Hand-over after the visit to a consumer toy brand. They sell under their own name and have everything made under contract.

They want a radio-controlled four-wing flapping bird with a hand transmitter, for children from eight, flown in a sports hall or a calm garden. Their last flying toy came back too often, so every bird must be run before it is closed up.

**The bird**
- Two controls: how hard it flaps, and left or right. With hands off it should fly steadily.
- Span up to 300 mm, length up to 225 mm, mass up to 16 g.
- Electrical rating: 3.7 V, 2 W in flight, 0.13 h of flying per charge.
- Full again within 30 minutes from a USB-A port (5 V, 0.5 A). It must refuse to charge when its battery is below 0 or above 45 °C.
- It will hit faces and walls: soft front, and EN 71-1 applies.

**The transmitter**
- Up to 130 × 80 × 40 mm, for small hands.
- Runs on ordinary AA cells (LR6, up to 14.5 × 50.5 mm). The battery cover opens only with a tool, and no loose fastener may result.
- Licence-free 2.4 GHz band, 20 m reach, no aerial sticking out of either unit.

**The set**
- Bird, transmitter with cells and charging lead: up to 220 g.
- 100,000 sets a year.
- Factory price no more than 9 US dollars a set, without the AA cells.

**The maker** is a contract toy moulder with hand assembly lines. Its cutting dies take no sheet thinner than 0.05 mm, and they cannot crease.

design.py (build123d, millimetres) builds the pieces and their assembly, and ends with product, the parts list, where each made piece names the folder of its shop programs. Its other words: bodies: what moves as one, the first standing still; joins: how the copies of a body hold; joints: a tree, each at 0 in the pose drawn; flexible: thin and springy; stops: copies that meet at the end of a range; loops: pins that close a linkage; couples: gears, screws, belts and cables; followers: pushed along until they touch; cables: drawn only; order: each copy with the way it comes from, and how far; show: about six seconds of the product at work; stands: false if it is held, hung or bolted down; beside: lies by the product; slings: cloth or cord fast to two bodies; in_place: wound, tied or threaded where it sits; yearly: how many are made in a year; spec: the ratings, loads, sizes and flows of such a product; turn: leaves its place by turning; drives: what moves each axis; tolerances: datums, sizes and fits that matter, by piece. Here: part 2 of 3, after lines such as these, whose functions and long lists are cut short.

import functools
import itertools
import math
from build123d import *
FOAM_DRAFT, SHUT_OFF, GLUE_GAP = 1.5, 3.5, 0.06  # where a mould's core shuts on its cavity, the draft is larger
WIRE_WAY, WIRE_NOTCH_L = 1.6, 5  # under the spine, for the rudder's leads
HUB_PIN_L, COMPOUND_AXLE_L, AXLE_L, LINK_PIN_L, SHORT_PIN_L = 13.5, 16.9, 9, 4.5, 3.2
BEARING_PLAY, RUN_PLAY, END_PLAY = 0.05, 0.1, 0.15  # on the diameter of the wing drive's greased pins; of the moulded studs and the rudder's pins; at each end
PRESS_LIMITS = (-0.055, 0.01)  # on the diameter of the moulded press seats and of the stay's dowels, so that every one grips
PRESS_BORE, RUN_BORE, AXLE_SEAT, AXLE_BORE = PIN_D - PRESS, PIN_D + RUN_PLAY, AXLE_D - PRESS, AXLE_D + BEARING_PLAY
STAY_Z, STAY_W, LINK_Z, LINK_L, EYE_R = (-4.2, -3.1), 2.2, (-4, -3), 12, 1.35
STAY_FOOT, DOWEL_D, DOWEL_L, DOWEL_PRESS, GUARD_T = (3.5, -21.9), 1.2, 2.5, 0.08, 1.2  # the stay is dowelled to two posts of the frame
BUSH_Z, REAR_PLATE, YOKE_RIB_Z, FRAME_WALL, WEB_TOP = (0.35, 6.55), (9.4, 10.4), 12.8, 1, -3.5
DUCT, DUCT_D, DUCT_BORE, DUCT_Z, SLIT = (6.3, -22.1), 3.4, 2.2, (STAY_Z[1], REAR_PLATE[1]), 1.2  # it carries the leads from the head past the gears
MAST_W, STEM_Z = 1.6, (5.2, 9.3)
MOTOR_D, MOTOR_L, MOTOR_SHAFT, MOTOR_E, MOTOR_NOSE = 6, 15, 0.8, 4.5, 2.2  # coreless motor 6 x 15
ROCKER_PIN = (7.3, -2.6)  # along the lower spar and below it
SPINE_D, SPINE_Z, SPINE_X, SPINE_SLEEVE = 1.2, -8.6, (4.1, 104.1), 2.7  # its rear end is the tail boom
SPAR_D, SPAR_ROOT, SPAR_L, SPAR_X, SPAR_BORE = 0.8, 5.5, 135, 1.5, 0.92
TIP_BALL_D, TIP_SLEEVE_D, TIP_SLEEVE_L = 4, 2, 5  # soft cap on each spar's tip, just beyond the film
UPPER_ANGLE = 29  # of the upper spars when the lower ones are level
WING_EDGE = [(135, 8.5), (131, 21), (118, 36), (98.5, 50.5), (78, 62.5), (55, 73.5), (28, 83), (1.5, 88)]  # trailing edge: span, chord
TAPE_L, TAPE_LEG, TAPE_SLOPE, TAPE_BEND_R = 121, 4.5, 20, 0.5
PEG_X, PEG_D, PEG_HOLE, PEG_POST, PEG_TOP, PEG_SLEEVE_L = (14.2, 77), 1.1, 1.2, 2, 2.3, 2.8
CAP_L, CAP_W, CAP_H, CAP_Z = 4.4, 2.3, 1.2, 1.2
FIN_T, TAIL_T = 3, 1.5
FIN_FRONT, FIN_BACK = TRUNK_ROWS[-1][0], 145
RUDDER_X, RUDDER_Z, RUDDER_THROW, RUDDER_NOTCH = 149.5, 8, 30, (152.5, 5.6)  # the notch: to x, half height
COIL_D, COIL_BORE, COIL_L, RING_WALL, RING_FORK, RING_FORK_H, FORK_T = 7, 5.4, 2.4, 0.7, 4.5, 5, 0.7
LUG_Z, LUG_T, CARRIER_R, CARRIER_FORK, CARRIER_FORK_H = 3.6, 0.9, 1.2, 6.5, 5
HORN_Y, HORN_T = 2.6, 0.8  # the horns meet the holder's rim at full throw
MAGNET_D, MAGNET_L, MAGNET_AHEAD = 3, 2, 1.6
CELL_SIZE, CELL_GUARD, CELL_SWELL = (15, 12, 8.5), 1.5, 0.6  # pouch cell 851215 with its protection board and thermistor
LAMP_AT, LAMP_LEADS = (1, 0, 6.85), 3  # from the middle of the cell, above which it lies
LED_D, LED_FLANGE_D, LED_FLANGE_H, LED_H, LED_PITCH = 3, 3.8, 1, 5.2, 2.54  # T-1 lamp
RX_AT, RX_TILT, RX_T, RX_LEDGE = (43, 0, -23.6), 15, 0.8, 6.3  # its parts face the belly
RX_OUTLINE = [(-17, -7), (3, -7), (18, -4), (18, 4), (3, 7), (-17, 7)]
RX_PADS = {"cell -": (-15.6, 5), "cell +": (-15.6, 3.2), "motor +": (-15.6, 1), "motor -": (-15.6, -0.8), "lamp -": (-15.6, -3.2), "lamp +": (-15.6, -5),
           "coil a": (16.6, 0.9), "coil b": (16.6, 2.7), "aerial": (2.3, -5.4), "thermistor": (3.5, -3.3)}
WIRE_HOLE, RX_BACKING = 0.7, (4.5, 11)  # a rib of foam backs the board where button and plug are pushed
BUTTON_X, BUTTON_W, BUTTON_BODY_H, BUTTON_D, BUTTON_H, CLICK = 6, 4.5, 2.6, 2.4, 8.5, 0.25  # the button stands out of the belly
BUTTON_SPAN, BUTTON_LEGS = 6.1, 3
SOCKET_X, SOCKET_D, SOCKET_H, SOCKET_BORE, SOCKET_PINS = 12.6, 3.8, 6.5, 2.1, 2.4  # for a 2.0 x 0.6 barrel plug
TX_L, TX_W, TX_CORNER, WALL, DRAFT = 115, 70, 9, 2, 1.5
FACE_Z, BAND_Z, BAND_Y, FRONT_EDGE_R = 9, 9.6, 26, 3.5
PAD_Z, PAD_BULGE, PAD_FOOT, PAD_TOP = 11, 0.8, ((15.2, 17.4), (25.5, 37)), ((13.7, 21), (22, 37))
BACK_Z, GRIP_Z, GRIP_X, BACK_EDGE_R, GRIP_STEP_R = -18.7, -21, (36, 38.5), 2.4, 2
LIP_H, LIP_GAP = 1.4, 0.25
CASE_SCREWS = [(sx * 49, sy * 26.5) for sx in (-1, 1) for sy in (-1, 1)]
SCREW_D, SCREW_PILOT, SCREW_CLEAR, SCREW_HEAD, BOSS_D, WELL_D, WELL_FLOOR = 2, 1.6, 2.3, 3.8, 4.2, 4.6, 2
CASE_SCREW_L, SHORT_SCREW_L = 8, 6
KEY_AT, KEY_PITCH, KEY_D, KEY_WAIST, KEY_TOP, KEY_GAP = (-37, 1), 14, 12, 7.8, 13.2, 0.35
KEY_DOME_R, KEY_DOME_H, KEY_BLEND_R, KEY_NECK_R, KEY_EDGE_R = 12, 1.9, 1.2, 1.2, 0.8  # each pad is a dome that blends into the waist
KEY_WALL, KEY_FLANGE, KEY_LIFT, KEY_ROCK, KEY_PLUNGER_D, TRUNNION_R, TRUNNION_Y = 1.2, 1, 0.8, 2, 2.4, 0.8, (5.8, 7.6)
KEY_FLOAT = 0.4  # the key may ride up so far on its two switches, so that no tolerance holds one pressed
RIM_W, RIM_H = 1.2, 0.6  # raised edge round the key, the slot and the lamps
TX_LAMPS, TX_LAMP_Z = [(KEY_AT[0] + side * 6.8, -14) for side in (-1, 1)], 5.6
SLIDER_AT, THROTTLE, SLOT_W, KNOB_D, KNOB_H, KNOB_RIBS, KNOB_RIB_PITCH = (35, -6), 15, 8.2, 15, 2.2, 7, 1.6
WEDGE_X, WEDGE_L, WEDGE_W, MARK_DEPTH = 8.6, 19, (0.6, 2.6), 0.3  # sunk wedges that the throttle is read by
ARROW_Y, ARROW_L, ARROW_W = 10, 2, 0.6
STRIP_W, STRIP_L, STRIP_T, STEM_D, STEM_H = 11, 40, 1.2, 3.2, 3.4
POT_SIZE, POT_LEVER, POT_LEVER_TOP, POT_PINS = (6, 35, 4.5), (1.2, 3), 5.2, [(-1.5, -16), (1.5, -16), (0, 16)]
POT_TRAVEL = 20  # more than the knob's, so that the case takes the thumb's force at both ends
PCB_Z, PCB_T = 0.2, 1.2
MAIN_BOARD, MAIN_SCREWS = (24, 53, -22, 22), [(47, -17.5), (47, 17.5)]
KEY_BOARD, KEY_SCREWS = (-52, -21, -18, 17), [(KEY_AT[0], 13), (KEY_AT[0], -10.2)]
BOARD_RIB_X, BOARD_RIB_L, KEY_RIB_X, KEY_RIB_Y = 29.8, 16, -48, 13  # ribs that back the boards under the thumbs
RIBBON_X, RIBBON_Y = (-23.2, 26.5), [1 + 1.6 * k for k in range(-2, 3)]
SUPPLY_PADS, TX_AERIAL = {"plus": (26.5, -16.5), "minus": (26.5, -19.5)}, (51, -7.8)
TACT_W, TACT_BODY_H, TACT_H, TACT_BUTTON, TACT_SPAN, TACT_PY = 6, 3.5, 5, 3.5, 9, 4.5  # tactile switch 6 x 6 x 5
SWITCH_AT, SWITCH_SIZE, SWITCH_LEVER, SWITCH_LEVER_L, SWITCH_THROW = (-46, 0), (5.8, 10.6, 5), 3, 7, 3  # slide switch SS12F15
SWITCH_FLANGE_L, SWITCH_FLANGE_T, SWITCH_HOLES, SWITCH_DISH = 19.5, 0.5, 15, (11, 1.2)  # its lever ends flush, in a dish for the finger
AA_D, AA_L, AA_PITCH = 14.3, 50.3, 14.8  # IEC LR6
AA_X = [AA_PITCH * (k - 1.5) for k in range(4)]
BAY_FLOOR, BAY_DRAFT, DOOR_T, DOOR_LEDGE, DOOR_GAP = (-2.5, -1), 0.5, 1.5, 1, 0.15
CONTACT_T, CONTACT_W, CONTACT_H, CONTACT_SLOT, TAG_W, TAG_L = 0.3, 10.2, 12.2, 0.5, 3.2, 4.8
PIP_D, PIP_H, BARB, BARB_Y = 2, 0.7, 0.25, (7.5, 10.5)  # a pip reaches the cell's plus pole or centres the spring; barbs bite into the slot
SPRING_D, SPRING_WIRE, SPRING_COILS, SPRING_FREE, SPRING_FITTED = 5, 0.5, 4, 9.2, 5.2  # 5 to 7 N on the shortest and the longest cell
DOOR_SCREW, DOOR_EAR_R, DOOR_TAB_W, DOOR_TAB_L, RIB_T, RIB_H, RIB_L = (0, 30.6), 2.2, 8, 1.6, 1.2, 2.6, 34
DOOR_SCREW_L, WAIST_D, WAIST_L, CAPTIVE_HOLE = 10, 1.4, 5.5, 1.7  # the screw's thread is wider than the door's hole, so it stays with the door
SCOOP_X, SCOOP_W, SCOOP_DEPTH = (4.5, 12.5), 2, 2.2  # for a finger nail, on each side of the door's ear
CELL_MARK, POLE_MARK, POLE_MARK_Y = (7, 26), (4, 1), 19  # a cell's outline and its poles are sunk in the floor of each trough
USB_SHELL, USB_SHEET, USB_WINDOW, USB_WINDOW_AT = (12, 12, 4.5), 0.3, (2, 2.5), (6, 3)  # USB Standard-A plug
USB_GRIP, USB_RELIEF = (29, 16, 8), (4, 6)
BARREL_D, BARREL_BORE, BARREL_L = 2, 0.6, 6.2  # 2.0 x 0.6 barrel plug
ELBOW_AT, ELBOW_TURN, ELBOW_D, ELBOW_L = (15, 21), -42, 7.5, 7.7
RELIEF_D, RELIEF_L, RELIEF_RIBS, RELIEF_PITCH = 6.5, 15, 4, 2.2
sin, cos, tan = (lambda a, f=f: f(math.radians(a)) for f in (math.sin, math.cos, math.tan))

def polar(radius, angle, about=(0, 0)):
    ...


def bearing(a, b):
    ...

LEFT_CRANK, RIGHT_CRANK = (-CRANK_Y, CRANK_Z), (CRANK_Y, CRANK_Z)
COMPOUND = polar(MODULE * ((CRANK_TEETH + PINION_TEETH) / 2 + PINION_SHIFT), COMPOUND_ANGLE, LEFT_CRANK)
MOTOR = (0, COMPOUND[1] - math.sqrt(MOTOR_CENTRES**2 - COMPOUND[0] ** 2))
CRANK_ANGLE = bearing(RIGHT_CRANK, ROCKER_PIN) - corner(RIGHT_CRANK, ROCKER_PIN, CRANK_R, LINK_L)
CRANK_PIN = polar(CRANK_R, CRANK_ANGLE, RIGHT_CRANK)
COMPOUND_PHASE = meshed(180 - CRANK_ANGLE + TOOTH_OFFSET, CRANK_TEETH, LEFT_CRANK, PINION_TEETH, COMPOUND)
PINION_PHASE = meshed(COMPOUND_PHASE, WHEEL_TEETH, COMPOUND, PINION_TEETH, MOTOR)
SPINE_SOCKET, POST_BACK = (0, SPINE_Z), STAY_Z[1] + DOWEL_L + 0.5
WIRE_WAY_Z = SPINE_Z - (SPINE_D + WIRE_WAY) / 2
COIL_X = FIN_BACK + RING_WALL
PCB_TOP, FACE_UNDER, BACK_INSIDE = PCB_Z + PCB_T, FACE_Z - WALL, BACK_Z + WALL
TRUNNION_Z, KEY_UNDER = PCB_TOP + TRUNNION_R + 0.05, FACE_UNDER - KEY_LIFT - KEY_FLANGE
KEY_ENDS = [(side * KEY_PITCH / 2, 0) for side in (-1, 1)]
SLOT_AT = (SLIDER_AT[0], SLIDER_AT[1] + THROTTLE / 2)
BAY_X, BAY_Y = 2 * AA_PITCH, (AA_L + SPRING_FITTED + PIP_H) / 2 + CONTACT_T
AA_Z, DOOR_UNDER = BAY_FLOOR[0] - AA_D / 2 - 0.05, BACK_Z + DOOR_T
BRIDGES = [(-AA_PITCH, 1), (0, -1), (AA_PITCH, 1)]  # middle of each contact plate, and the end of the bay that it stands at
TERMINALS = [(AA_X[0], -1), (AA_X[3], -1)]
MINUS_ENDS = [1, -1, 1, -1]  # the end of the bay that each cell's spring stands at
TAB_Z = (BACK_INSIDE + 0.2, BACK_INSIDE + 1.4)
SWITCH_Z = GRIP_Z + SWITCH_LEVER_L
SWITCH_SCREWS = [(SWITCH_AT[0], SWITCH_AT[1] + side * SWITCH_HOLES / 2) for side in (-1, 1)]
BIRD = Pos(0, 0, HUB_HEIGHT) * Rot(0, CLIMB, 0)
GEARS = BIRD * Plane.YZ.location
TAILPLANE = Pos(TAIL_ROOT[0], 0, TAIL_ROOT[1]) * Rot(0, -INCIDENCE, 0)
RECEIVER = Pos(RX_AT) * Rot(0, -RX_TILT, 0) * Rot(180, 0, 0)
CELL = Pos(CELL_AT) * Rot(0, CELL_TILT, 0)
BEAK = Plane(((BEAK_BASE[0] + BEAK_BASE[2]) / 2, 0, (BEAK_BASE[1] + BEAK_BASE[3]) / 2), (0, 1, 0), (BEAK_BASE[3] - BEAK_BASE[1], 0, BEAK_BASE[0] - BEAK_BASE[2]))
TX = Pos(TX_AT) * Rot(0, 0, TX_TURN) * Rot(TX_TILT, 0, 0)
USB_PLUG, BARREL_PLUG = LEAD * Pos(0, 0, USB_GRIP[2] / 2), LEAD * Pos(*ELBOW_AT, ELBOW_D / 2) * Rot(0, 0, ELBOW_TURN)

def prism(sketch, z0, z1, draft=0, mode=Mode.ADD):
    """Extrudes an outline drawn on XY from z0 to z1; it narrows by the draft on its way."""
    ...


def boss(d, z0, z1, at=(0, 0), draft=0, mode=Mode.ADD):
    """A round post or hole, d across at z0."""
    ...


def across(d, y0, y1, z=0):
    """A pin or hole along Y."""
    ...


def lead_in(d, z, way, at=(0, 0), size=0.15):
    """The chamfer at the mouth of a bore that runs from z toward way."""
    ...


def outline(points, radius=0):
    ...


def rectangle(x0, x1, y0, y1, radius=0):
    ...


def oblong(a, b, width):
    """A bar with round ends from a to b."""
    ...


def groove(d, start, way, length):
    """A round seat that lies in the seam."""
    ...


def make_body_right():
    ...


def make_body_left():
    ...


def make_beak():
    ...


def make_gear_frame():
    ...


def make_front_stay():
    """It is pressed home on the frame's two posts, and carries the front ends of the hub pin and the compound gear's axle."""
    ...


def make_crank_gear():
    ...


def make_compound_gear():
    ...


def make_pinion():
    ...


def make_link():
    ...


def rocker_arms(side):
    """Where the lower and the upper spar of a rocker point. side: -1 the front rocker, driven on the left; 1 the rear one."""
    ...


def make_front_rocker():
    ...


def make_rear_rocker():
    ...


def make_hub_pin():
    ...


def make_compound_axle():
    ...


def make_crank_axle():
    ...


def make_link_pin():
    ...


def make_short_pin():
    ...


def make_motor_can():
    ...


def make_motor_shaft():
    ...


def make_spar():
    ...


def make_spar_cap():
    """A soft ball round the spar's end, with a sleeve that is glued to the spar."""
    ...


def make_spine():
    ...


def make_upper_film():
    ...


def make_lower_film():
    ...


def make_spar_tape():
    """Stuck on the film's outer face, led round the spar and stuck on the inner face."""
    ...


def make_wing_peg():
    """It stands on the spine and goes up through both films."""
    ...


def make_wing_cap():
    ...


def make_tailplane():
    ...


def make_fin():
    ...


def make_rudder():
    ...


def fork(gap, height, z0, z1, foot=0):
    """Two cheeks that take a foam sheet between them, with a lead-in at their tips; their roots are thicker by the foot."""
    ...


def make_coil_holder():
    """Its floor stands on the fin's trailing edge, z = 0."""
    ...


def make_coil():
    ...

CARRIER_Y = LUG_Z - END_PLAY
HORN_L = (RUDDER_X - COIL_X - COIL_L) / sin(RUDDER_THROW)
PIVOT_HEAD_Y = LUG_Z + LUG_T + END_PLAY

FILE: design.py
def make_magnet_carrier():
    """It swings about Y; the magnet lies ahead of it and the rudder behind."""
    web, half = RUDDER_NOTCH[0] - RUDDER_X, TAIL_T / 2 + FORK_T
    with BuildPart() as carrier:
        add(across(2 * CARRIER_R, -CARRIER_Y, CARRIER_Y))
        neck = outline([(-CARRIER_R, 0), (CARRIER_R, 0), (half, web), (-half, web)])
        add(Solid.extrude(Plane.XZ.offset(-CARRIER_FORK_H / 2) * neck, (0, -CARRIER_FORK_H, 0)))
        fork(TAIL_T, CARRIER_FORK_H, web, CARRIER_FORK)
        with Locations(Pos(0, 0, -MAGNET_AHEAD) * Rot(0, 90, 0)):
            Cylinder(MAGNET_D / 2 + GLUE_GAP, 4 * CARRIER_R, mode=Mode.SUBTRACT)
        for side in (-1, 1):
            prism(rectangle(-HORN_L, HORN_L, side * HORN_Y, side * CARRIER_Y), 0, HORN_T)
            add(across(PRESS_BORE, side * CARRIER_Y, side * (PIVOT_HEAD_Y - SHORT_PIN_L)), mode=Mode.SUBTRACT)
    return carrier.part


def make_magnet():
    with BuildPart() as magnet:
        boss(MAGNET_D, 0, MAGNET_L)
        chamfer(magnet.edges().filter_by(GeomType.CIRCLE), 0.15)
    return magnet.part


# ---------------------------------------------------------------- electrics of the bird
SOCKET_LEGS = [(SOCKET_X, side * SOCKET_PINS / 2) for side in (-1, 1)]


def make_receiver_board():
    with BuildPart() as board:
        prism(outline(RX_OUTLINE, 1), 0, RX_T)
        for at in (*RX_PADS.values(), *SOCKET_LEGS):
            boss(WIRE_HOLE, 0, RX_T, at, mode=Mode.SUBTRACT)
    return board.part


def make_cell():
    length, width, thick = CELL_SIZE
    with BuildPart() as cell:
        Box(length, width, thick)
        fillet(cell.edges(), 1)
        with Locations(((length + CELL_GUARD) / 2, 0, 0)):
            Box(CELL_GUARD, width - 2.2, thick - 2.2)  # protection board, folded up under tape
    return cell.part


def lamp(leads):
    with BuildPart() as led:
        boss(LED_D, 0, LED_H)
        fillet(led.edges().group_by(Axis.Z)[-1], LED_D / 2 - 0.1)
        boss(LED_FLANGE_D, 0, LED_FLANGE_H)
        for side in (-1, 1):
            boss(0.5, 0, -leads, (side * LED_PITCH / 2, 0))
    return led.part


def make_head_lamp():
    return lamp(LAMP_LEADS)


def tact_body(width, height, button, span, legs_y):
    with BuildPart() as body:
        prism(rectangle(-width / 2, width / 2, -width / 2, width / 2, 0.3), 0, height)
        for y in (-legs_y / 2, legs_y / 2):
            prism(rectangle(-span / 2, span / 2, y - 0.35, y + 0.35), 0, 0.3)
        boss(button + 0.2, height, height - 0.8 - CLICK, mode=Mode.SUBTRACT)
    return body.part


def tact_button(body_height, button, height):
    with BuildPart() as stem:
        boss(button, body_height - 0.8, height)
        chamfer(stem.edges().group_by(Axis.Z)[-1], 0.15)
    return stem.part


def make_power_button_body():
    return tact_body(BUTTON_W, BUTTON_BODY_H, BUTTON_D, BUTTON_SPAN, BUTTON_LEGS)


def make_power_button():
    return tact_button(BUTTON_BODY_H, BUTTON_D, BUTTON_H)


def make_charge_socket():
    with BuildPart() as socket:
        boss(SOCKET_D, 0, SOCKET_H)
        boss(SOCKET_BORE, SOCKET_H, 1, mode=Mode.SUBTRACT)
        lead_in(SOCKET_BORE, SOCKET_H, -1, size=0.3)
        boss(0.5, 1, SOCKET_H - 1)
        for side in (-1, 1):
            boss(0.5, 0, -RX_T - 0.6, (0, side * SOCKET_PINS / 2))
    return socket.part


# ---------------------------------------------------------------- transmitter
def case_outline(inset=0, bulge=0):
    return rectangle(-TX_L / 2 + inset, TX_L / 2 - inset, -TX_W / 2 + inset - bulge, TX_W / 2 - inset + bulge, TX_CORNER - inset)


def lid(inset, top, edge, bulge=0):
    """The front shell's outer or inner body."""
    with BuildPart() as body:
        prism(case_outline(inset, bulge), 0, top, DRAFT)
        fillet(body.edges().group_by(Axis.Z)[-1], edge)
    return body.part


def tub(inset, edge):
    """The rear shell's outer or inner body: the grips at both ends stand proud of the middle."""
    near, far = (x + inset / 2 for x in GRIP_X)
    step = outline([(-near, BACK_Z + inset), (near, BACK_Z + inset), (far, GRIP_Z + inset), (far, GRIP_Z - 1), (-far, GRIP_Z - 1), (-far, GRIP_Z + inset)])
    with BuildPart() as body:
        prism(case_outline(inset), 0, GRIP_Z + inset, DRAFT)
        add(Solid.extrude(Plane.XZ.offset(-TX_W) * step, (0, -2 * TX_W, 0)), mode=Mode.SUBTRACT)
        fillet(body.edges().filter_by(Axis.Y).filter_by_position(Axis.X, -far - 1, far + 1), GRIP_STEP_R)
        fillet([e for e in body.edges() if e.bounding_box().max.Z < BACK_Z + inset + 0.01 and e.bounding_box().size.Y < TX_W - 2 * TX_CORNER + 1], edge)
    return body.part


def trapezium(corners, side):
    (x0, y0), (x1, y1) = corners
    return outline([(-x0, side * y0), (x0, side * y0), (x1, side * y1), (-x1, side * y1)])


def key_outline(grow=0, at=(0, 0)):
    with BuildSketch() as key:
        with Locations(at):
            with Locations(*KEY_ENDS):
                Circle(KEY_D / 2 + grow)
            Rectangle(KEY_PITCH, KEY_WAIST + 2 * grow)
    return key.sketch


def key_body(grow, z0, z1, draft, at=(0, 0)):
    """Two round pads and the waist between them."""
    with BuildPart() as body:
        for x, _ in KEY_ENDS:
            boss(KEY_D + 2 * grow, z0, z1, (at[0] + x, at[1]), draft)
        half = KEY_WAIST / 2 + grow
        prism(rectangle(at[0] - KEY_PITCH / 2, at[0] + KEY_PITCH / 2, at[1] - half, at[1] + half), z0, z1, draft)
    return body.part


def key_plan(inset):
    with BuildSketch() as plan:
        add(key_outline(-inset))
        fillet(plan.vertices().filter_by(lambda v: abs(v.X) < KEY_PITCH / 2), KEY_NECK_R + inset)
    return plan.face()


def key_cap(inset, edge):
    """The steering key's outer or inner body: two domes that blend into the flat of the waist, cut to the key's plan."""
    waist, height = KEY_TOP - KEY_DOME_H - inset, KEY_TOP - KEY_UNDER + 1
    with BuildPart() as cap:
        with Locations(*((x, y, KEY_TOP - KEY_DOME_R) for x, y in KEY_ENDS)):
            Sphere(KEY_DOME_R - inset, rotation=(0, 90, 0))
        split(bisect_by=Plane.XY.offset(waist))
        prism(rectangle(-2 * KEY_PITCH, 2 * KEY_PITCH, -KEY_D, KEY_D), KEY_UNDER - 1, waist)
        fillet(cap.edges().filter_by(GeomType.CIRCLE).group_by(Axis.Z)[0], KEY_BLEND_R + inset)
        loft([Pos(0, 0, KEY_UNDER + z) * key_plan(inset + z * tan(1)) for z in (0, height)], ruled=True, mode=Mode.INTERSECT)
        walls = cap.faces().filter_by(lambda f: abs(f.normal_at().Z) < 0.1)
        fillet([e for e in walls.edges() if e.bounding_box().min.Z > KEY_UNDER + 1], edge)
    return cap.part


def throttle_slot(width):
    return oblong(SLIDER_AT, (SLIDER_AT[0], SLIDER_AT[1] + THROTTLE), width)


def make_front_shell():
    with BuildPart() as shell:
        add(lid(0, BAND_Z, FRONT_EDGE_R))
        prism(rectangle(-TX_L, TX_L, -BAND_Y, BAND_Y), FACE_Z, BAND_Z + 1, -25, Mode.SUBTRACT)  # the matt panel between the gloss bands
        for side in (-1, 1):
            wires = [(Pos(0, 0, z) * trapezium(corners, side)).outer_wire() for z, corners in ((0, PAD_FOOT), (FACE_Z, PAD_FOOT), (PAD_Z + 0.1, PAD_TOP))]
            add(Solid.make_loft(wires, ruled=True) & lid(0, PAD_Z, FRONT_EDGE_R + 1, PAD_BULGE))
        add(key_body(KEY_GAP + RIM_W + 0.3, FACE_Z, FACE_Z + RIM_H, 30, KEY_AT))
        prism(throttle_slot(SLOT_W + 2 * RIM_W + 0.6), FACE_Z, FACE_Z + RIM_H, 30)
        for at in TX_LAMPS:
            boss(LED_D + 2 * RIM_W + 1, FACE_Z, FACE_Z + RIM_H + 0.3, at, 30)
        for side in (-1, 1):
            wedge = [(WEDGE_X, WEDGE_L / 2), (WEDGE_X + WEDGE_W[0], WEDGE_L / 2), (WEDGE_X + WEDGE_W[1], -WEDGE_L / 2), (WEDGE_X, -WEDGE_L / 2)]
            prism(outline([(SLOT_AT[0] + side * x, SLOT_AT[1] + side * y) for x, y in wedge]), FACE_Z, FACE_Z - MARK_DEPTH, 10, Mode.SUBTRACT)
            tip = (KEY_AT[0] + side * KEY_PITCH / 2, KEY_AT[1] + ARROW_Y)
            for slope in (-35, 35):
                prism(oblong(tip, polar(-side * ARROW_L, slope, tip), ARROW_W), FACE_Z, FACE_Z - MARK_DEPTH, mode=Mode.SUBTRACT)
        add(lid(WALL, FACE_UNDER, FRONT_EDGE_R - WALL), mode=Mode.SUBTRACT)
        prism(case_outline((WALL - LIP_GAP) / 2), 0, LIP_H + LIP_GAP, DRAFT, Mode.SUBTRACT)  # rebate for the rear shell's lip
        for side in (-1, 1):
            prism(trapezium(((PAD_TOP[0][0], PAD_TOP[0][1]), (PAD_TOP[1][0] - 3, TX_W / 2 - WALL - 1.8)), side), FACE_UNDER, PAD_Z - WALL, 20, Mode.SUBTRACT)
        for at in CASE_SCREWS:
            boss(BOSS_D, 0, FACE_UNDER, at, -1)
            boss(SCREW_PILOT, 0, FACE_UNDER, at, mode=Mode.SUBTRACT)
            lead_in(SCREW_PILOT, 0, 1, at, 0.3)
        for side in (-1, 1):
            x = SLOT_AT[0] + side * (STRIP_W / 2 + 0.2 + RIB_T / 2)  # guides for the slider
            prism(rectangle(x - RIB_T / 2, x + RIB_T / 2, SLOT_AT[1] - STRIP_L / 2, SLOT_AT[1] + STRIP_L / 2), FACE_UNDER, FACE_UNDER - 1.6, 1)
            y0, y1 = (KEY_AT[1] + side * y for y in TRUNNION_Y)  # forks for the key's trunnions
            prism(rectangle(KEY_AT[0] - 2.1, KEY_AT[0] + 2.1, y0, y1), FACE_UNDER, PCB_TOP + 0.3, 0.5)
        notch = Plane.XZ.offset(-KEY_AT[1] - TRUNNION_Y[1] - 1) * oblong((KEY_AT[0], 0), (KEY_AT[0], TRUNNION_Z + KEY_FLOAT - 0.1), 2 * TRUNNION_R + 0.25).face()
        add(Solid.extrude(notch, (0, -2 * TRUNNION_Y[1] - 2, 0)), mode=Mode.SUBTRACT)
        prism(key_outline(KEY_GAP, KEY_AT), FACE_UNDER, PAD_Z, mode=Mode.SUBTRACT)
        prism(throttle_slot(SLOT_W), FACE_UNDER, PAD_Z, mode=Mode.SUBTRACT)
        for at in TX_LAMPS:
            boss(LED_D + 0.3, FACE_UNDER, PAD_Z, at, mode=Mode.SUBTRACT)
            lead_in(LED_D + 0.3, FACE_UNDER, 1, at, 0.4)
    return shell.part


def door_outline(grow=0):
    x, y = BAY_X + DOOR_LEDGE + grow, BAY_Y + DOOR_LEDGE + grow
    with BuildSketch() as door:
        add(rectangle(-x, x, -y, y, 0.8 + grow))
        add(oblong((0, BAY_Y - DOOR_EAR_R), DOOR_SCREW, 2 * (DOOR_EAR_R + grow)))
    return door.sketch


def contact_seats():
    """Left edge, right edge and end of the bay for each contact plate."""
    return [(x - w / 2, x + w / 2, end) for plates, w in ((BRIDGES, AA_PITCH + CONTACT_W), (TERMINALS, CONTACT_W)) for x, end in plates]


def bay_room():
    """The cell bay as the mould forms it from the back: the guides for the contacts and the ribs between the cells stand in it."""
    guide, guide_top = CONTACT_SLOT + 0.9, TAB_Z[1] + 0.3
    with BuildPart() as bay:
        prism(rectangle(-BAY_X, BAY_X, -BAY_Y, BAY_Y), BAY_FLOOR[0], BACK_Z, -BAY_DRAFT)
        for end in (-1, 1):
            prism(rectangle(-BAY_X - 1, BAY_X + 1, end * (BAY_Y - guide), end * (BAY_Y + 1)), BAY_FLOOR[0], guide_top, BAY_DRAFT, Mode.SUBTRACT)
        for x0, x1, end in contact_seats():
            flare = (BAY_FLOOR[0] - guide_top) * tan(BAY_DRAFT)
            slot = outline([(end * y, z) for y, z in ((BAY_Y - CONTACT_SLOT, BAY_FLOOR[0]), (BAY_Y, BAY_FLOOR[0]), (BAY_Y + flare, guide_top), (BAY_Y - CONTACT_SLOT - flare, guide_top))])
            add(Solid.extrude(Plane.YZ.offset(x0 + 0.02) * slot, (x1 - x0 - 0.04, 0, 0)))  # grips the plate by its edges
            prism(rectangle(x0 + 1, x1 - 1, end * (BAY_Y - guide - 1), end * BAY_Y), BAY_FLOOR[0], guide_top, -BAY_DRAFT)
        for x in (-AA_PITCH, 0, AA_PITCH):
            prism(rectangle(x - RIB_T / 2 - 0.1, x + RIB_T / 2 + 0.1, -RIB_L / 2, RIB_L / 2), BAY_FLOOR[0], BAY_FLOOR[0] - RIB_H - 1, 1, Mode.SUBTRACT)
        prism(door_outline(DOOR_GAP), DOOR_UNDER, BACK_Z - 1)
        for x in (-AA_PITCH, AA_PITCH):
            prism(rectangle(x - DOOR_TAB_W / 2 - 0.2, x + DOOR_TAB_W / 2 + 0.2, -BAY_Y - DOOR_LEDGE - DOOR_GAP, -BAY_Y + 0.5), guide_top, DOOR_UNDER)
        for side in (-1, 1):
            scoop = rectangle(*(side * x for x in SCOOP_X), BAY_Y - 1, BAY_Y + DOOR_LEDGE + DOOR_GAP + SCOOP_W, 0.8)
            prism(scoop, BACK_Z - 0.5, BACK_Z + SCOOP_DEPTH, 3)
        for x, minus in zip(AA_X, MINUS_ENDS):
            (w, l), (bar, line) = CELL_MARK, POLE_MARK
            with BuildSketch(mode=Mode.PRIVATE) as marks:
                with Locations((x, 0)):
                    Rectangle(w, l)
                with Locations((x, -minus * l / 2)):
                    Rectangle(w / 2, bar)
                with Locations((x, minus * POLE_MARK_Y), (x, -minus * POLE_MARK_Y)):
                    Rectangle(bar, line)
                with Locations((x, -minus * POLE_MARK_Y)):
                    Rectangle(line, bar)
            prism(marks.sketch, BAY_FLOOR[0], BAY_FLOOR[0] + MARK_DEPTH)
    return bay.part


def screw_wells(grow=0):
    with BuildPart() as wells:
        for at in CASE_SCREWS:
            boss(WELL_D + 2 * grow, 0 if grow else -WELL_FLOOR, GRIP_Z + (WALL / 2 if grow else -1), at, -0.7)
    return wells.part

def make_rear_shell():
    (sx, sy), (dish_d, dish_depth), floor = SWITCH_AT, SWITCH_DISH, GRIP_Z + WALL
    with BuildPart() as shell:
        add(tub(0, BACK_EDGE_R))
        prism(case_outline((WALL + LIP_GAP) / 2), 0, LIP_H, DRAFT)
        add(tub(WALL, BACK_EDGE_R - WALL + 0.4), mode=Mode.SUBTRACT)
        prism(case_outline(WALL), 0, LIP_H, mode=Mode.SUBTRACT)
        prism(rectangle(-BAY_X - WALL, BAY_X + WALL, -BAY_Y - WALL, BAY_Y + WALL, 1), BAY_FLOOR[1], BACK_INSIDE - 0.5, -BAY_DRAFT)
        prism(oblong((0, BAY_Y), DOOR_SCREW, 2 * DOOR_EAR_R + 2.4), BACK_INSIDE - 0.3, BACK_INSIDE + 1)  # seat of the door's ear
        prism(rectangle(-BOSS_D / 2, BOSS_D / 2, BAY_Y + 1, TX_W / 2 - WALL + 0.6), BACK_INSIDE + 0.5, BACK_Z + DOOR_SCREW_L + 2.2, 1)
        prism(rectangle(-SCOOP_X[1] - RIB_T, SCOOP_X[1] + RIB_T, BAY_Y + 1, TX_W / 2 - WALL + 0.3), BACK_INSIDE - 0.3, BACK_Z + SCOOP_DEPTH + RIB_T, 1)  # floor of the scoops
        add(screw_wells(RIB_T))
        for at in (*MAIN_SCREWS, *KEY_SCREWS):
            boss(BOSS_D - 0.3, PCB_Z, BACK_Z if abs(at[0]) < GRIP_X[1] else floor - 0.5, at, -0.5)
            boss(SCREW_PILOT, PCB_Z, PCB_Z - CASE_SCREW_L, at, 0.5, Mode.SUBTRACT)
            lead_in(SCREW_PILOT, PCB_Z, -1, at, 0.3)
        for side in (-1, 1):
            prism(rectangle(side * BOARD_RIB_X - RIB_T / 2, side * BOARD_RIB_X + RIB_T / 2, -BOARD_RIB_L / 2, BOARD_RIB_L / 2), BAY_FLOOR[1], PCB_Z, 1)
            prism(rectangle(-TX_L / 2 + WALL - 0.4, KEY_RIB_X, side * KEY_RIB_Y - RIB_T / 2 + 0.1, side * KEY_RIB_Y + RIB_T / 2 - 0.1), PCB_Z, floor - 0.3, -0.5)
        boss(dish_d + WALL, floor, floor + dish_depth, SWITCH_AT, 30)
        boss(dish_d, GRIP_Z, GRIP_Z + dish_depth, SWITCH_AT, 30, Mode.SUBTRACT)
        for at in SWITCH_SCREWS:
            boss(BOSS_D, SWITCH_Z, floor, at, -0.5)
            boss(SCREW_PILOT, SWITCH_Z, SWITCH_Z - SHORT_SCREW_L, at, 0.5, Mode.SUBTRACT)
            lead_in(SCREW_PILOT, SWITCH_Z, -1, at, 0.3)
        half = SWITCH_LEVER / 2 + 0.4
        prism(rectangle(sx - half, sx + half, sy - half - SWITCH_THROW / 2, sy + half + SWITCH_THROW / 2, 0.3), floor + dish_depth, GRIP_Z, mode=Mode.SUBTRACT)
        add(bay_room(), mode=Mode.SUBTRACT)
        add(screw_wells(), mode=Mode.SUBTRACT)
        for at in CASE_SCREWS:
            boss(SCREW_CLEAR, 0, -WELL_FLOOR, at, mode=Mode.SUBTRACT)
        boss(SCREW_CLEAR + 0.1, DOOR_UNDER, BACK_Z + WAIST_L, DOOR_SCREW, 0.5, Mode.SUBTRACT)  # the undone screw's thread parks here, under the door
        boss(SCREW_PILOT, BACK_Z + WAIST_L, BACK_Z + DOOR_SCREW_L + 1, DOOR_SCREW, 0.5, Mode.SUBTRACT)
        lead_in(SCREW_PILOT, BACK_Z + WAIST_L, 1, DOOR_SCREW, 0.3)
        for x in (-AA_PITCH, AA_PITCH):  # windows for the door's tabs, cored from inside
            prism(rectangle(x - DOOR_TAB_W / 2 - 0.2, x + DOOR_TAB_W / 2 + 0.2, -BAY_Y - WALL - 1, -BAY_Y - DOOR_LEDGE - DOOR_GAP), BACK_INSIDE, 0, -BAY_DRAFT, Mode.SUBTRACT)
        for x, end in TERMINALS:  # the solder tags pass through the floor
            prism(rectangle(x - TAG_W / 2 - 0.3, x + TAG_W / 2 + 0.3, end * BAY_Y, end * (BAY_Y - 1.2)), *BAY_FLOOR, mode=Mode.SUBTRACT)
    return shell.part


def make_battery_door():
    edge = -BAY_Y - DOOR_LEDGE
    with BuildPart() as door:
        prism(door_outline(), DOOR_UNDER, BACK_Z)
        for x in (-AA_PITCH, 0, AA_PITCH):
            prism(rectangle(x - RIB_T / 2, x + RIB_T / 2, -RIB_L / 2, RIB_L / 2), DOOR_UNDER, DOOR_UNDER + RIB_H, 1)
        tab = [(edge + 1.5, DOOR_UNDER), (edge + 1.5, TAB_Z[1]), (edge - DOOR_TAB_L + 0.6, TAB_Z[1]), (edge - DOOR_TAB_L, TAB_Z[1] - 0.4), (edge - DOOR_TAB_L, TAB_Z[0]), (edge, TAB_Z[0]), (edge, DOOR_UNDER)]
        for x in (-AA_PITCH, AA_PITCH):
            add(Solid.extrude(Plane.YZ.offset(x - DOOR_TAB_W / 2) * outline(tab), (DOOR_TAB_W, 0, 0)))
        for k in range(3):  # thumb grip
            y = -BAY_Y + 8 + 2 * k
            prism(oblong((-5, y), (5, y), 1.1), BACK_Z, BACK_Z - 0.4, 20)
        boss(CAPTIVE_HOLE, BACK_Z, DOOR_UNDER, DOOR_SCREW, mode=Mode.SUBTRACT)
    return door.part


def make_steering_key():
    with BuildPart() as key:
        add(key_cap(0, KEY_EDGE_R))
        prism(key_outline(KEY_FLANGE), KEY_UNDER, KEY_UNDER + KEY_FLANGE)
        add(key_cap(KEY_WALL, KEY_WALL / 2), mode=Mode.SUBTRACT)
        for at in KEY_ENDS:
            boss(KEY_PLUNGER_D, KEY_TOP - KEY_WALL / 2, PCB_TOP + TACT_H, at, 1)
        prism(rectangle(-TRUNNION_R, TRUNNION_R, -KEY_WAIST / 2 - KEY_FLANGE, KEY_WAIST / 2 + KEY_FLANGE), TRUNNION_Z, KEY_UNDER)  # web down to the trunnions
        prism(rectangle(-TRUNNION_R, TRUNNION_R, -KEY_WAIST / 2 + 0.8, KEY_WAIST / 2 - 0.8), KEY_UNDER, KEY_TOP - KEY_DOME_H - KEY_WALL / 2, -0.5)
        add(across(2 * TRUNNION_R, -TRUNNION_Y[1], TRUNNION_Y[1], TRUNNION_Z))
    return key.part


STRIP_TOP = FACE_UNDER - END_PLAY
KNOB_UNDER = FACE_Z + RIM_H + END_PLAY


def make_slider():
    under, (w, l) = STRIP_TOP - STRIP_T, POT_LEVER
    with BuildPart() as strip:
        prism(rectangle(-STRIP_W / 2, STRIP_W / 2, -STRIP_L / 2, STRIP_L / 2, 1), under, STRIP_TOP)
        boss(STEM_D - 2 * GLUE_GAP, STRIP_TOP, STRIP_TOP + STEM_H)  # cemented into the knob
        chamfer(strip.edges().group_by(Axis.Z)[-1], 0.3)
        prism(rectangle(-w / 2 - 1.5, w / 2 + 1.5, -l / 2 - 1.4, l / 2 + 1.4), under, under - 3, 1)  # fork that drives the potentiometer's lever and leaves it free sideways
        prism(rectangle(-STRIP_W / 2, STRIP_W / 2, -l / 2 + 0.03, l / 2 - 0.03), under - 3, under, mode=Mode.SUBTRACT)
        prism(rectangle(-STRIP_W / 2, STRIP_W / 2, -l / 2 - 0.3, l / 2 + 0.3), under - 3, under - 2.7, 45, Mode.SUBTRACT)
    return strip.part


def make_throttle_knob():
    top = KNOB_UNDER + KNOB_H
    with BuildPart() as knob:
        boss(KNOB_D, KNOB_UNDER, top, draft=2)
        fillet(knob.edges().group_by(Axis.Z)[-1], 0.7)
        for k in range(KNOB_RIBS):
            y = (k - (KNOB_RIBS - 1) / 2) * KNOB_RIB_PITCH
            x = math.sqrt((KNOB_D / 2 - 1.4) ** 2 - y**2)
            prism(oblong((-x, y), (x, y), 1.1), top, top + 0.35, 35)
        boss(SLOT_W - 0.3, KNOB_UNDER, STRIP_TOP, draft=0.5)  # the neck runs in the slot and ends the travel
        boss(STEM_D, STRIP_TOP, STRIP_TOP + STEM_H + 0.2, mode=Mode.SUBTRACT)
        lead_in(STEM_D, STRIP_TOP, 1, size=0.3)
    return knob.part


POT_LEGS = [(SLOT_AT[0] + x, SLOT_AT[1] + y) for x, y in POT_PINS]
POT_SLOT_W = 2.2
LED_HOLE, LEAD_HOLE = 0.9, 0.8


def make_main_board():
    with BuildPart() as board:
        prism(rectangle(*MAIN_BOARD, 1.5), 0, PCB_T)
        prism(oblong((SLIDER_AT[0], SLIDER_AT[1] - 2), (SLIDER_AT[0], SLIDER_AT[1] + THROTTLE + 2), POT_SLOT_W), 0, PCB_T, mode=Mode.SUBTRACT)
        for at in MAIN_SCREWS:
            boss(SCREW_D + 0.2, 0, PCB_T, at, mode=Mode.SUBTRACT)
        for at in (*POT_LEGS, *SUPPLY_PADS.values(), TX_AERIAL, *((RIBBON_X[1], y) for y in RIBBON_Y)):
            boss(LEAD_HOLE, 0, PCB_T, at, mode=Mode.SUBTRACT)
    return board.part


def make_key_board():
    with BuildPart() as board:
        prism(rectangle(*KEY_BOARD, 1.5), 0, PCB_T)
        for at in KEY_SCREWS:
            boss(SCREW_D + 0.2, 0, PCB_T, at, mode=Mode.SUBTRACT)
        for y in RIBBON_Y:
            boss(LEAD_HOLE, 0, PCB_T, (RIBBON_X[0], y), mode=Mode.SUBTRACT)
        for x, y in TX_LAMPS:
            for side in (-1, 1):
                boss(LED_HOLE, 0, PCB_T, (x + side * LED_PITCH / 2, y), mode=Mode.SUBTRACT)
    return board.part


def make_panel_lamp():
    return lamp(TX_LAMP_Z - PCB_Z + 0.6)


def make_key_switch_body():
    return tact_body(TACT_W, TACT_BODY_H, TACT_BUTTON, TACT_SPAN, TACT_PY)


def make_key_switch_button():
    return tact_button(TACT_BODY_H, TACT_BUTTON, TACT_H)


def make_potentiometer_body():
    """It hangs under the board, with its pins and its lever up through it."""
    (w, l, h), (lw, ll) = POT_SIZE, POT_LEVER
    with BuildPart() as body:
        prism(rectangle(-w / 2, w / 2, -l / 2, l / 2), 0, -h)
        prism(rectangle(-lw / 2 - 0.1, lw / 2 + 0.1, -(POT_TRAVEL + ll) / 2, (POT_TRAVEL + ll) / 2), 0, -h + 1, mode=Mode.SUBTRACT)
        for at in POT_PINS:
            boss(0.6, 0, PCB_T + 0.8, at)
    return body.part


def make_potentiometer_lever():
    w, l = POT_LEVER
    with BuildPart() as lever:
        prism(rectangle(-w / 2, w / 2, -l / 2, l / 2), -POT_SIZE[2] + 1, POT_LEVER_TOP - PCB_Z)
        chamfer(lever.edges().group_by(Axis.Z)[-1], 0.2)
    return lever.part


def make_power_switch_body():
    (w, l, h), half = SWITCH_SIZE, SWITCH_LEVER / 2 + 0.05
    with BuildPart() as body:
        prism(rectangle(-w / 2, w / 2, -l / 2, l / 2), 0, h)
        prism(rectangle(-w / 2, w / 2, -SWITCH_FLANGE_L / 2, SWITCH_FLANGE_L / 2, 1), 0, SWITCH_FLANGE_T)
        for side in (-1, 1):
            boss(SCREW_D + 0.2, 0, SWITCH_FLANGE_T, (0, side * SWITCH_HOLES / 2), mode=Mode.SUBTRACT)
        prism(rectangle(-half, half, -half - SWITCH_THROW / 2, half + SWITCH_THROW / 2), 0, 2, mode=Mode.SUBTRACT)
        for k in (-1, 0, 1):
            prism(rectangle(-0.7, 0.7, k * SWITCH_THROW - 0.2, k * SWITCH_THROW + 0.2), h, h + 2.5)  # solder lugs
    return body.part


def make_power_switch_lever():
    half = SWITCH_LEVER / 2
    with BuildPart() as lever:
        prism(rectangle(-half, half, -half, half), 2, -SWITCH_LEVER_L)
        chamfer(lever.edges().group_by(Axis.Z)[0], 0.3)
    return lever.part


def contact_corners(width, tag=False):
    """A contact plate in the flat: y = 0 is the edge that goes in first and stands on the bay's floor."""
    w = width / 2
    edge = [(w - 0.5, 0), (w, 1), *(p for y in BARB_Y for p in ((w, y - 1.5), (w + BARB, y), (w, y + BARB))), (w, CONTACT_H)]
    points = [*edge, *((-x, y) for x, y in edge[::-1])]
    return points + [(-TAG_W / 2, 0), (-TAG_W / 2, -TAG_L), (TAG_W / 2, -TAG_L), (TAG_W / 2, 0)] * tag


TAG_HOLE, TAG_HOLE_AT, PILOT_AT = 1.6, (0, -TAG_L + 1.6), (0, 3)  # the die's pilots use these holes too
BRIDGE_PIPS, TERMINAL_PIPS = ([(x, BAY_FLOOR[0] - AA_Z) for x in xs] for xs in ((-AA_PITCH / 2, AA_PITCH / 2), (0,)))


def pips(places):
    for at in places:
        boss(PIP_D + 2 * PIP_H, CONTACT_T, CONTACT_T + PIP_H, at, 45)
        boss(PIP_D + 2 * PIP_H, 0, PIP_H, at, 45, Mode.SUBTRACT)


def make_bridge_contact():
    with BuildPart() as plate:
        prism(outline(contact_corners(AA_PITCH + CONTACT_W), 0.1), 0, CONTACT_T)
        pips(BRIDGE_PIPS)
        boss(TAG_HOLE, 0, CONTACT_T, PILOT_AT, mode=Mode.SUBTRACT)
    return plate.part


def make_terminal_contact():
    with BuildPart() as plate:
        prism(outline(contact_corners(CONTACT_W, tag=True), 0.1), 0, CONTACT_T)
        pips(TERMINAL_PIPS)
        boss(TAG_HOLE, 0, CONTACT_T, TAG_HOLE_AT, mode=Mode.SUBTRACT)
    return plate.part


def make_cell_spring():
    with BuildPart() as spring:
        boss(SPRING_D, 0, SPRING_FITTED)
        boss(SPRING_D - 2 * SPRING_WIRE, 0, SPRING_FITTED, mode=Mode.SUBTRACT)
    return spring.part


def make_aa_cell():
    with BuildPart() as cell:
        boss(AA_D, 0, AA_L - 1.2)
        chamfer(cell.edges().filter_by(GeomType.CIRCLE), 0.4)
        boss(5.1, AA_L - 1.2, AA_L)
    return cell.part


def tapping_screw(length, waist=0):
    with BuildPart() as screw:
        boss(SCREW_HEAD, 0, 1.66)
        fillet(screw.edges().group_by(Axis.Z)[-1], 0.7)
        if waist:
            boss(WAIST_D, 0, -waist)
        boss(SCREW_D, -waist, -length + 1.6)
        boss(SCREW_D, -length + 1.6, -length, draft=26.5)
        for w, l in ((0.25, 1), (1, 0.25)):
            prism(rectangle(-w, w, -l, l), 0.7, 1.66, mode=Mode.SUBTRACT)  # cross recess
    return screw.part


def make_case_screw():
    return tapping_screw(CASE_SCREW_L)


def make_short_screw():
    return tapping_screw(SHORT_SCREW_L)


def make_door_screw():
    return tapping_screw(DOOR_SCREW_L, WAIST_L)


# ---------------------------------------------------------------- charging lead
def along(d, x0, x1):
    """A round length along X."""
    return groove(d, (x0, 0, 0), (1, 0, 0), x1 - x0)


def make_usb_shell():
    (length, width, height), (x, y) = USB_SHELL, USB_WINDOW_AT
    with BuildPart() as shell:
        prism(rectangle(-length, 0, -width / 2, width / 2), -height / 2, height / 2)
        fillet(shell.edges().filter_by(Axis.X), 0.5)
        prism(rectangle(-length, -3, -width / 2 + USB_SHEET, width / 2 - USB_SHEET), -0.1, height / 2 - USB_SHEET, mode=Mode.SUBTRACT)  # the mouth, over the tongue
        with Locations(*((-x, side * y, height / 2) for side in (-1, 1))):
            Box(*USB_WINDOW, 2 * USB_SHEET, mode=Mode.SUBTRACT)
    return shell.part


def make_usb_grip():
    (length, width, height), (relief_d, relief_l) = USB_GRIP, USB_RELIEF
    with BuildPart() as grip:
        prism(rectangle(0, length, -width / 2, width / 2), -height / 2, height / 2)
        fillet(grip.edges().filter_by(Axis.Z).group_by(Axis.X)[-1], 3)
        fillet(grip.edges().filter_by(lambda e: e.center().X > 0 and abs(e.center().Z) > 1), 1)
        add(along(relief_d, length, length + relief_l))
    return grip.part


def make_barrel_plug():
    with BuildPart() as barrel:
        add(across(BARREL_D, -ELBOW_L, -ELBOW_L - BARREL_L))
        chamfer(barrel.edges().group_by(Axis.Y)[0], 0.2)
        add(across(BARREL_BORE, -ELBOW_L - 1, -ELBOW_L - BARREL_L), mode=Mode.SUBTRACT)
    return barrel.part


def make_barrel_grip():
    """An elbow: the plug leaves it along -Y, the ribbed relief along X."""
    with BuildPart() as grip:
        add(across(ELBOW_D, -ELBOW_L, ELBOW_D / 2))
        fillet(grip.edges().filter_by(GeomType.CIRCLE), 1.5)
        add(along(RELIEF_D, 0, RELIEF_L - RELIEF_RIBS * RELIEF_PITCH))
        add(along(RELIEF_D / 2, 0, RELIEF_L))
        for k in range(RELIEF_RIBS):
            x = RELIEF_L - k * RELIEF_PITCH
            add(along(RELIEF_D, x - RELIEF_PITCH / 2, x))
    return grip.part


# ---------------------------------------------------------------- places
def spot(frame, *point):
    return list((frame * Pos(*point)).position)


def way(frame, *direction):
    return list((frame * Pos(*direction)).position - frame.position)


def on_left(point):
    return -point[0], point[1]


LINK_ENDS = [(on_left(CRANK_PIN), on_left(ROCKER_PIN)), (CRANK_PIN, ROCKER_PIN)]
SPARS = [GEARS * plane.location for side in (-1, 1) for plane in rocker_arms(side)]  # left lower, right upper, right lower, left upper
TAPES = [BIRD * Rot(angle, 0, 0) * Pos(x, WING_EDGE[0][0] - TAPE_L / 2 - 0.5, 0) * Rot(90 * outward, 0, 0)
         for x, angle, outward in ((-SPAR_X, 180, 1), (-SPAR_X, UPPER_ANGLE, 1), (SPAR_X, 0, -1), (SPAR_X, 180 - UPPER_ANGLE, -1))]
MOTOR_FACE = GEARS * Pos(*MOTOR, REAR_PLATE[1]) * Rot(180, 0, 0)
PIVOT = GEARS * Pos(0, RUDDER_Z, RUDDER_X)
BUTTON = RECEIVER * Pos(BUTTON_X, 0, RX_T)
LAMP = CELL * Pos(LAMP_AT) * Rot(0, -90, 0) * Rot(0, 0, 90)
KEY_SWITCHES = [TX * Pos(KEY_AT[0] + x, KEY_AT[1], PCB_TOP) * Rot(0, 0, 90) for x, _ in KEY_ENDS]
POWER_SWITCH = TX * Pos(*SWITCH_AT, SWITCH_Z)


def at_bay_end(x, end, z, inset=0):
    """Z points from that end of the bay along the cells, Y from its floor to its door."""
    return TX * Plane((x, end * (BAY_Y - inset), z), (-end, 0, 0), (0, -end, 0)).location


if __name__ == "__main__":
    crank_gear, link, crank_axle, link_pin, short_pin = make_crank_gear(), make_link(), make_crank_axle(), make_link_pin(), make_short_pin()
    spar, tape, peg, cap, panel_lamp = make_spar(), make_spar_tape(), make_wing_peg(), make_wing_cap(), make_panel_lamp()
    spar_cap = make_spar_cap()
    switch_body, switch_button, bridge, terminal = make_key_switch_body(), make_key_switch_button(), make_bridge_contact(), make_terminal_contact()
    spring, aa_cell, case_screw, short_screw = make_cell_spring(), make_aa_cell(), make_case_screw(), make_short_screw()
    assembly = Compound(children=[
        BIRD * make_body_right(),  # Body right-1
        BIRD * make_body_left(),  # Body left-1
        BIRD * BEAK.location * make_beak(),  # Beak-1
        GEARS * make_gear_frame(),  # Gear frame-1
        GEARS * make_front_stay(),  # Front stay-1
        GEARS * Pos(LEFT_CRANK) * Rot(0, 0, 180 - CRANK_ANGLE) * crank_gear,  # Crank gear-1
        GEARS * Pos(RIGHT_CRANK) * Rot(0, 0, CRANK_ANGLE) * crank_gear,  # Crank gear-2
        *[GEARS * Pos(*at, BUSH_Z[1] + END_PLAY) * Rot(180, 0, 0) * crank_axle for at in (LEFT_CRANK, RIGHT_CRANK)],  # Crank axle
        GEARS * Pos(COMPOUND) * Rot(0, 0, COMPOUND_PHASE) * make_compound_gear(),  # Compound gear-1
        GEARS * Pos(MOTOR) * Rot(0, 0, PINION_PHASE) * make_pinion(),  # Pinion-1
        MOTOR_FACE * make_motor_can(),  # Motor can-1
        MOTOR_FACE * make_motor_shaft(),  # Motor shaft-1
        GEARS * make_front_rocker(),  # Front rocker-1
        GEARS * make_rear_rocker(),  # Rear rocker-1
        GEARS * Pos(0, 0, STEM_Z[1]) * Rot(180, 0, 0) * make_hub_pin(),  # Hub pin-1
        GEARS * Pos(*COMPOUND, YOKE_RIB_Z) * Rot(180, 0, 0) * make_compound_axle(),  # Compound axle-1
        *[GEARS * Pos(low) * Rot(0, 0, bearing(low, high)) * link for low, high in LINK_ENDS],  # Link
        *[GEARS * Pos(*at, LINK_Z[0] - END_PLAY) * link_pin for _, at in LINK_ENDS],  # Link pin
        *[place * Pos(0, 0, SPAR_ROOT + SPAR_L - TIP_SLEEVE_L) * spar_cap for place in SPARS],  # Spar cap
        *[place * Pos(0, 0, SPAR_ROOT) * spar for place in SPARS],  # Spar
        *[place * tape for place in TAPES],  # Spar tape
        BIRD * make_upper_film(),  # Upper film-1
        BIRD * make_lower_film(),  # Lower film-1
        GEARS * Pos(0, SPINE_Z, SPINE_X[0]) * make_spine(),  # Spine-1
        *[GEARS * Pos(0, 0, x) * peg for x in PEG_X],  # Wing peg
        *[BIRD * Pos(x, 0, CAP_Z) * cap for x in PEG_X],  # Wing cap
        BIRD * TAILPLANE * make_tailplane(),  # Tailplane-1
        BIRD * Plane.XZ.location * make_fin(),  # Fin-1
        BIRD * Plane.XZ.location * make_rudder(),  # Rudder-1
        GEARS * Pos(0, RUDDER_Z, FIN_BACK) * make_coil_holder(),  # Coil holder-1
        GEARS * Pos(0, RUDDER_Z, COIL_X) * make_coil(),  # Rudder coil-1
        PIVOT * make_magnet_carrier(),  # Magnet carrier-1
        PIVOT * Pos(-MAGNET_L / 2, 0, -MAGNET_AHEAD) * Rot(0, 90, 0) * make_magnet(),  # Magnet-1
        *[PIVOT * Pos(0, side * PIVOT_HEAD_Y, 0) * Rot(90 * side, 0, 0) * short_pin for side in (1, -1)],  # Short pin
        BIRD * RECEIVER * make_receiver_board(),  # Receiver board-1
        BIRD * BUTTON * make_power_button_body(),  # Power button body-1
        BIRD * BUTTON * make_power_button(),  # Power button-1
        BIRD * RECEIVER * Pos(SOCKET_X, 0, RX_T) * make_charge_socket(),  # Charge socket-1
        BIRD * CELL * make_cell(),  # Flight cell-1
        BIRD * LAMP * make_head_lamp(),  # Head lamp-1
        TX * make_rear_shell(),  # Rear shell-1
        TX * make_front_shell(),  # Front shell-1
        TX * make_battery_door(),  # Battery door-1
        TX * Pos(KEY_AT) * make_steering_key(),  # Steering key-1
        TX * Pos(SLIDER_AT) * make_slider(),  # Slider-1
        TX * Pos(SLIDER_AT) * make_throttle_knob(),  # Throttle knob-1
        TX * Pos(0, 0, PCB_Z) * make_main_board(),  # Main board-1
        TX * Pos(0, 0, PCB_Z) * make_key_board(),  # Key board-1
        TX * Pos(*SLOT_AT, PCB_Z) * make_potentiometer_body(),  # Potentiometer body-1
        TX * Pos(*SLIDER_AT, PCB_Z) * make_potentiometer_lever(),  # Potentiometer lever-1
        *[place * switch_body for place in KEY_SWITCHES],  # Key switch body
        *[place * switch_button for place in KEY_SWITCHES],  # Key switch button
        TX * Pos(*TX_LAMPS[0], TX_LAMP_Z) * panel_lamp,  # Red lamp-1
        TX * Pos(*TX_LAMPS[1], TX_LAMP_Z) * panel_lamp,  # Green lamp-1
        POWER_SWITCH * make_power_switch_body(),  # Power switch body-1
        POWER_SWITCH * Pos(0, -SWITCH_THROW / 2, 0) * make_power_switch_lever(),  # Power switch lever-1
        *[at_bay_end(x, end, BAY_FLOOR[0]) * bridge for x, end in BRIDGES],  # Bridge contact
        *[at_bay_end(x, end, BAY_FLOOR[0]) * terminal for x, end in TERMINALS],  # Terminal contact
        *[at_bay_end(x, end, AA_Z, CONTACT_T) * spring for x, end in zip(AA_X, MINUS_ENDS)],  # Cell spring
        *[at_bay_end(x, end, AA_Z, CONTACT_T + SPRING_FITTED) * aa_cell for x, end in zip(AA_X, MINUS_ENDS)],  # AA cell
        *[TX * Pos(*at, -WELL_FLOOR) * Rot(180, 0, 0) * case_screw for at in CASE_SCREWS],  # Case screw
        *[TX * Pos(*at, PCB_TOP) * case_screw for at in (*MAIN_SCREWS, *KEY_SCREWS)],  # Case screw
        TX * Pos(*DOOR_SCREW, BACK_Z) * Rot(180, 0, 0) * make_door_screw(),  # Door screw-1
        *[TX * Pos(*at, SWITCH_Z + SWITCH_FLANGE_T) * short_screw for at in SWITCH_SCREWS],  # Short screw
        USB_PLUG * make_usb_grip(),  # USB grip-1
        USB_PLUG * make_usb_shell(),  # USB shell-1
        BARREL_PLUG * make_barrel_grip(),  # Barrel grip-1
        BARREL_PLUG * make_barrel_plug(),  # Barrel plug-1
    ])


# ---------------------------------------------------------------- the product
def made(folder, material, finish, **more):
    return {"folder": folder, "material": material, "finish": finish, **more}


def bought(name, material, finish, grams):
    return {"bought": name, "material": material, "finish": finish, "grams": grams}


def copies(name, *numbers):
    return [f"{name}-{k}" for k in numbers]


def joint(name, kind, on, frame, at, axis, **more):
    return {"name": name, "type": kind, "on": on, "moves": name, "at": spot(frame, *at), "axis": way(frame, *axis), **more}


def seats(*bores, dowels=()):
    """The limits of a moulding's press seats and dowels, each named by a point on its axis."""
    features = [{"at": list(at)} for at in bores] + [{"at": list(at), "d": DOWEL_D} for at in dowels]
    return {"features": [feature | {"size": list(PRESS_LIMITS)} for feature in features]}


def put(names, frame=None, direction=None, travel=20):
    return {"put": [names] if isinstance(names, str) else names} | ({"from": way(frame, *direction), "travel": travel} if frame else {})


def lead(d, colour, frame, *points):
    """A wire through these points of the bird, the transmitter or the charging lead."""
    p = [Vector(q) for q in points]
    runs = [(b - a).normalized() for a, b in zip(p, p[1:])]
    inner = [(a + b).normalized() for a, b in zip(runs, runs[1:])]
    heads = [2 * runs[0] * runs[0].dot(inner[0]) - inner[0], *inner, 2 * runs[-1] * runs[-1].dot(inner[-1]) - inner[-1]]
    return {"d": d, "finish": colour, "through": [["frame", spot(frame, *q), way(frame, *h)] for q, h in zip(p, heads)]}


def pad(name, above=0):
    return spot(RECEIVER, *RX_PADS[name], -above)

def coil_lead(name, dz):
    y, low = -FIN_T / 2 - 0.3, WIRE_WAY_Z - 0.4 + dz
    return lead(0.3, "black enamel", BIRD, pad(name), pad(name, 1.5), (60.5, pad(name)[1] / 2, -13.5 + dz), (64, 0, -10.6 + dz), (68, 0, low), (73, 0, low), (81, 0, low), (FIN_FRONT, 0, low),
                (FIN_FRONT + 2.4, -0.9, low), (FIN_FRONT + WIRE_NOTCH_L, y, low), (100, y, -9 + dz), (116, y, -4.9 + dz), (128, y, -1 + dz), (134, y, 1 + dz), (138.5, y - 0.3, 2.5 + dz), (143, -3.6, 4.2 + dz), (145.8, -5.4, 6.4 + dz), (COIL_X + 1.2, -5, RUDDER_Z + dz), (COIL_X + 1.2, -COIL_D / 2, RUDDER_Z + dz))


def head_lead(d, colour, lane, start, way_on, name):
    """From the head, along its lane in the frame's duct, and on to its pad."""
    y, z = polar(DUCT_BORE / 2 - 0.5, 72 * lane, DUCT)
    (x0, x1), run = DUCT_Z, 1.5
    return lead(d, colour, BIRD, *start, *((x, y, z) for x in (x0 - 0.4, x0 + run, x1 - run, x1 + 0.4)), *way_on, pad(name, 2.5), pad(name))


def cell_end(y):
    return [spot(CELL, CELL_SIZE[0] / 2 + CELL_GUARD, y, 0.95)]


def lamp_leg(side):
    """Over the cell and down its right flank, where tape holds it."""
    x = -0.35 * side
    return [spot(LAMP, side * LED_PITCH / 2, 0, 0.5 - LAMP_LEADS), (-6.9 + x, 3.6 + side / 2, -14.3), (-7 + x, 6.5, -16.8), (-6.2 + x, 6.8, -19.8 + x)]


AHEAD, AFT, LEFT, ABOVE, BELOW = (-1, 0, 0), (1, 0, 0), (0, -1, 0), (0, 0, 1), (0, 0, -1)
MOTOR_NAME = "coreless motor 6 x 15, shaft 0.8, 3.7 V, 35000 rpm"
BUTTON_NAME, KEY_SWITCH_NAME = "tactile switch 4.5 x 4.5 x 8.5, surface mount, 1.6 N", "tactile switch 6 x 6 x 5, surface mount, 1.6 N"
POT_NAME, SWITCH_NAME = "slide potentiometer 20 mm, 10k linear, reverse mount", "slide switch SS12F15, SPDT, 7 mm lever, 0.5 A"
LEAD_NAME, LEAD_PIECES = "USB-A to 2.0 x 0.6 barrel plug cable, 5 V 0.5 A", ["USB grip-1", "USB shell-1", "Barrel grip-1", "Barrel plug-1"]
NYLON, ACETAL, FOAM, BLACK, LIME = "#f1efe6 plastic", "white plastic", "#f0f2f6 plastic", "#26272a plastic", "#c9cf2c plastic"
TAG_Z, LUG_TOP = BAY_FLOOR[0] - TAG_HOLE_AT[1], SWITCH_Z + SWITCH_SIZE[2] + 1.5
MOTOR_END = REAR_PLATE[1] + MOTOR_L - 0.4
DOWELS = [(*at, STAY_Z[1] + DOWEL_L / 2) for at in (SPINE_SOCKET, STAY_FOOT)]

product = {
    "name": "Radio-controlled four-wing flapping bird with transmitter",
    "yearly": 100000,
    "pieces": {
        "Body right": made("body_right", "foam", FOAM),  # expanded polypropylene of about 60 g/l
        "Body left": made("body_left", "foam", FOAM),
        "Beak": made("beak", "rubber EPDM", "#e6e6e8 plastic"),
        "Gear frame": made("gear_frame", "PA6", NYLON),
        "Front stay": made("front_stay", "PA6", NYLON),
        "Crank gear": made("crank_gear", "acetal (POM)", ACETAL),
        "Compound gear": made("compound_gear", "PA6", NYLON),
        "Pinion": bought("brass motor pinion, module 0.3, 8 teeth, for a 0.8 shaft", "brass", "brass", 0.09),
        "Front rocker": made("front_rocker", "PA6", NYLON),
        "Rear rocker": made("rear_rocker", "PA6", NYLON),
        "Link": made("link", "PA6", NYLON),
        "Hub pin": made("hub_pin", "stainless steel 304", "steel"),
        "Compound axle": made("compound_axle", "stainless steel 304", "steel"),
        "Crank axle": made("crank_axle", "stainless steel 304", "steel"),
        "Link pin": made("link_pin", "stainless steel 304", "steel"),
        "Short pin": made("short_pin", "stainless steel 304", "steel"),
        "Motor can": bought(MOTOR_NAME, "steel, nickel plated", "nickel", 1.6),
        "Motor shaft": bought(MOTOR_NAME, "stainless steel", "steel", 0.09),
        "Spar": bought("pultruded carbon rod 0.8 x 135", "carbon fibre", "black plastic", 0.1),
        "Spar cap": made("spar_cap", "rubber EPDM", "#e6e6e8 plastic"),
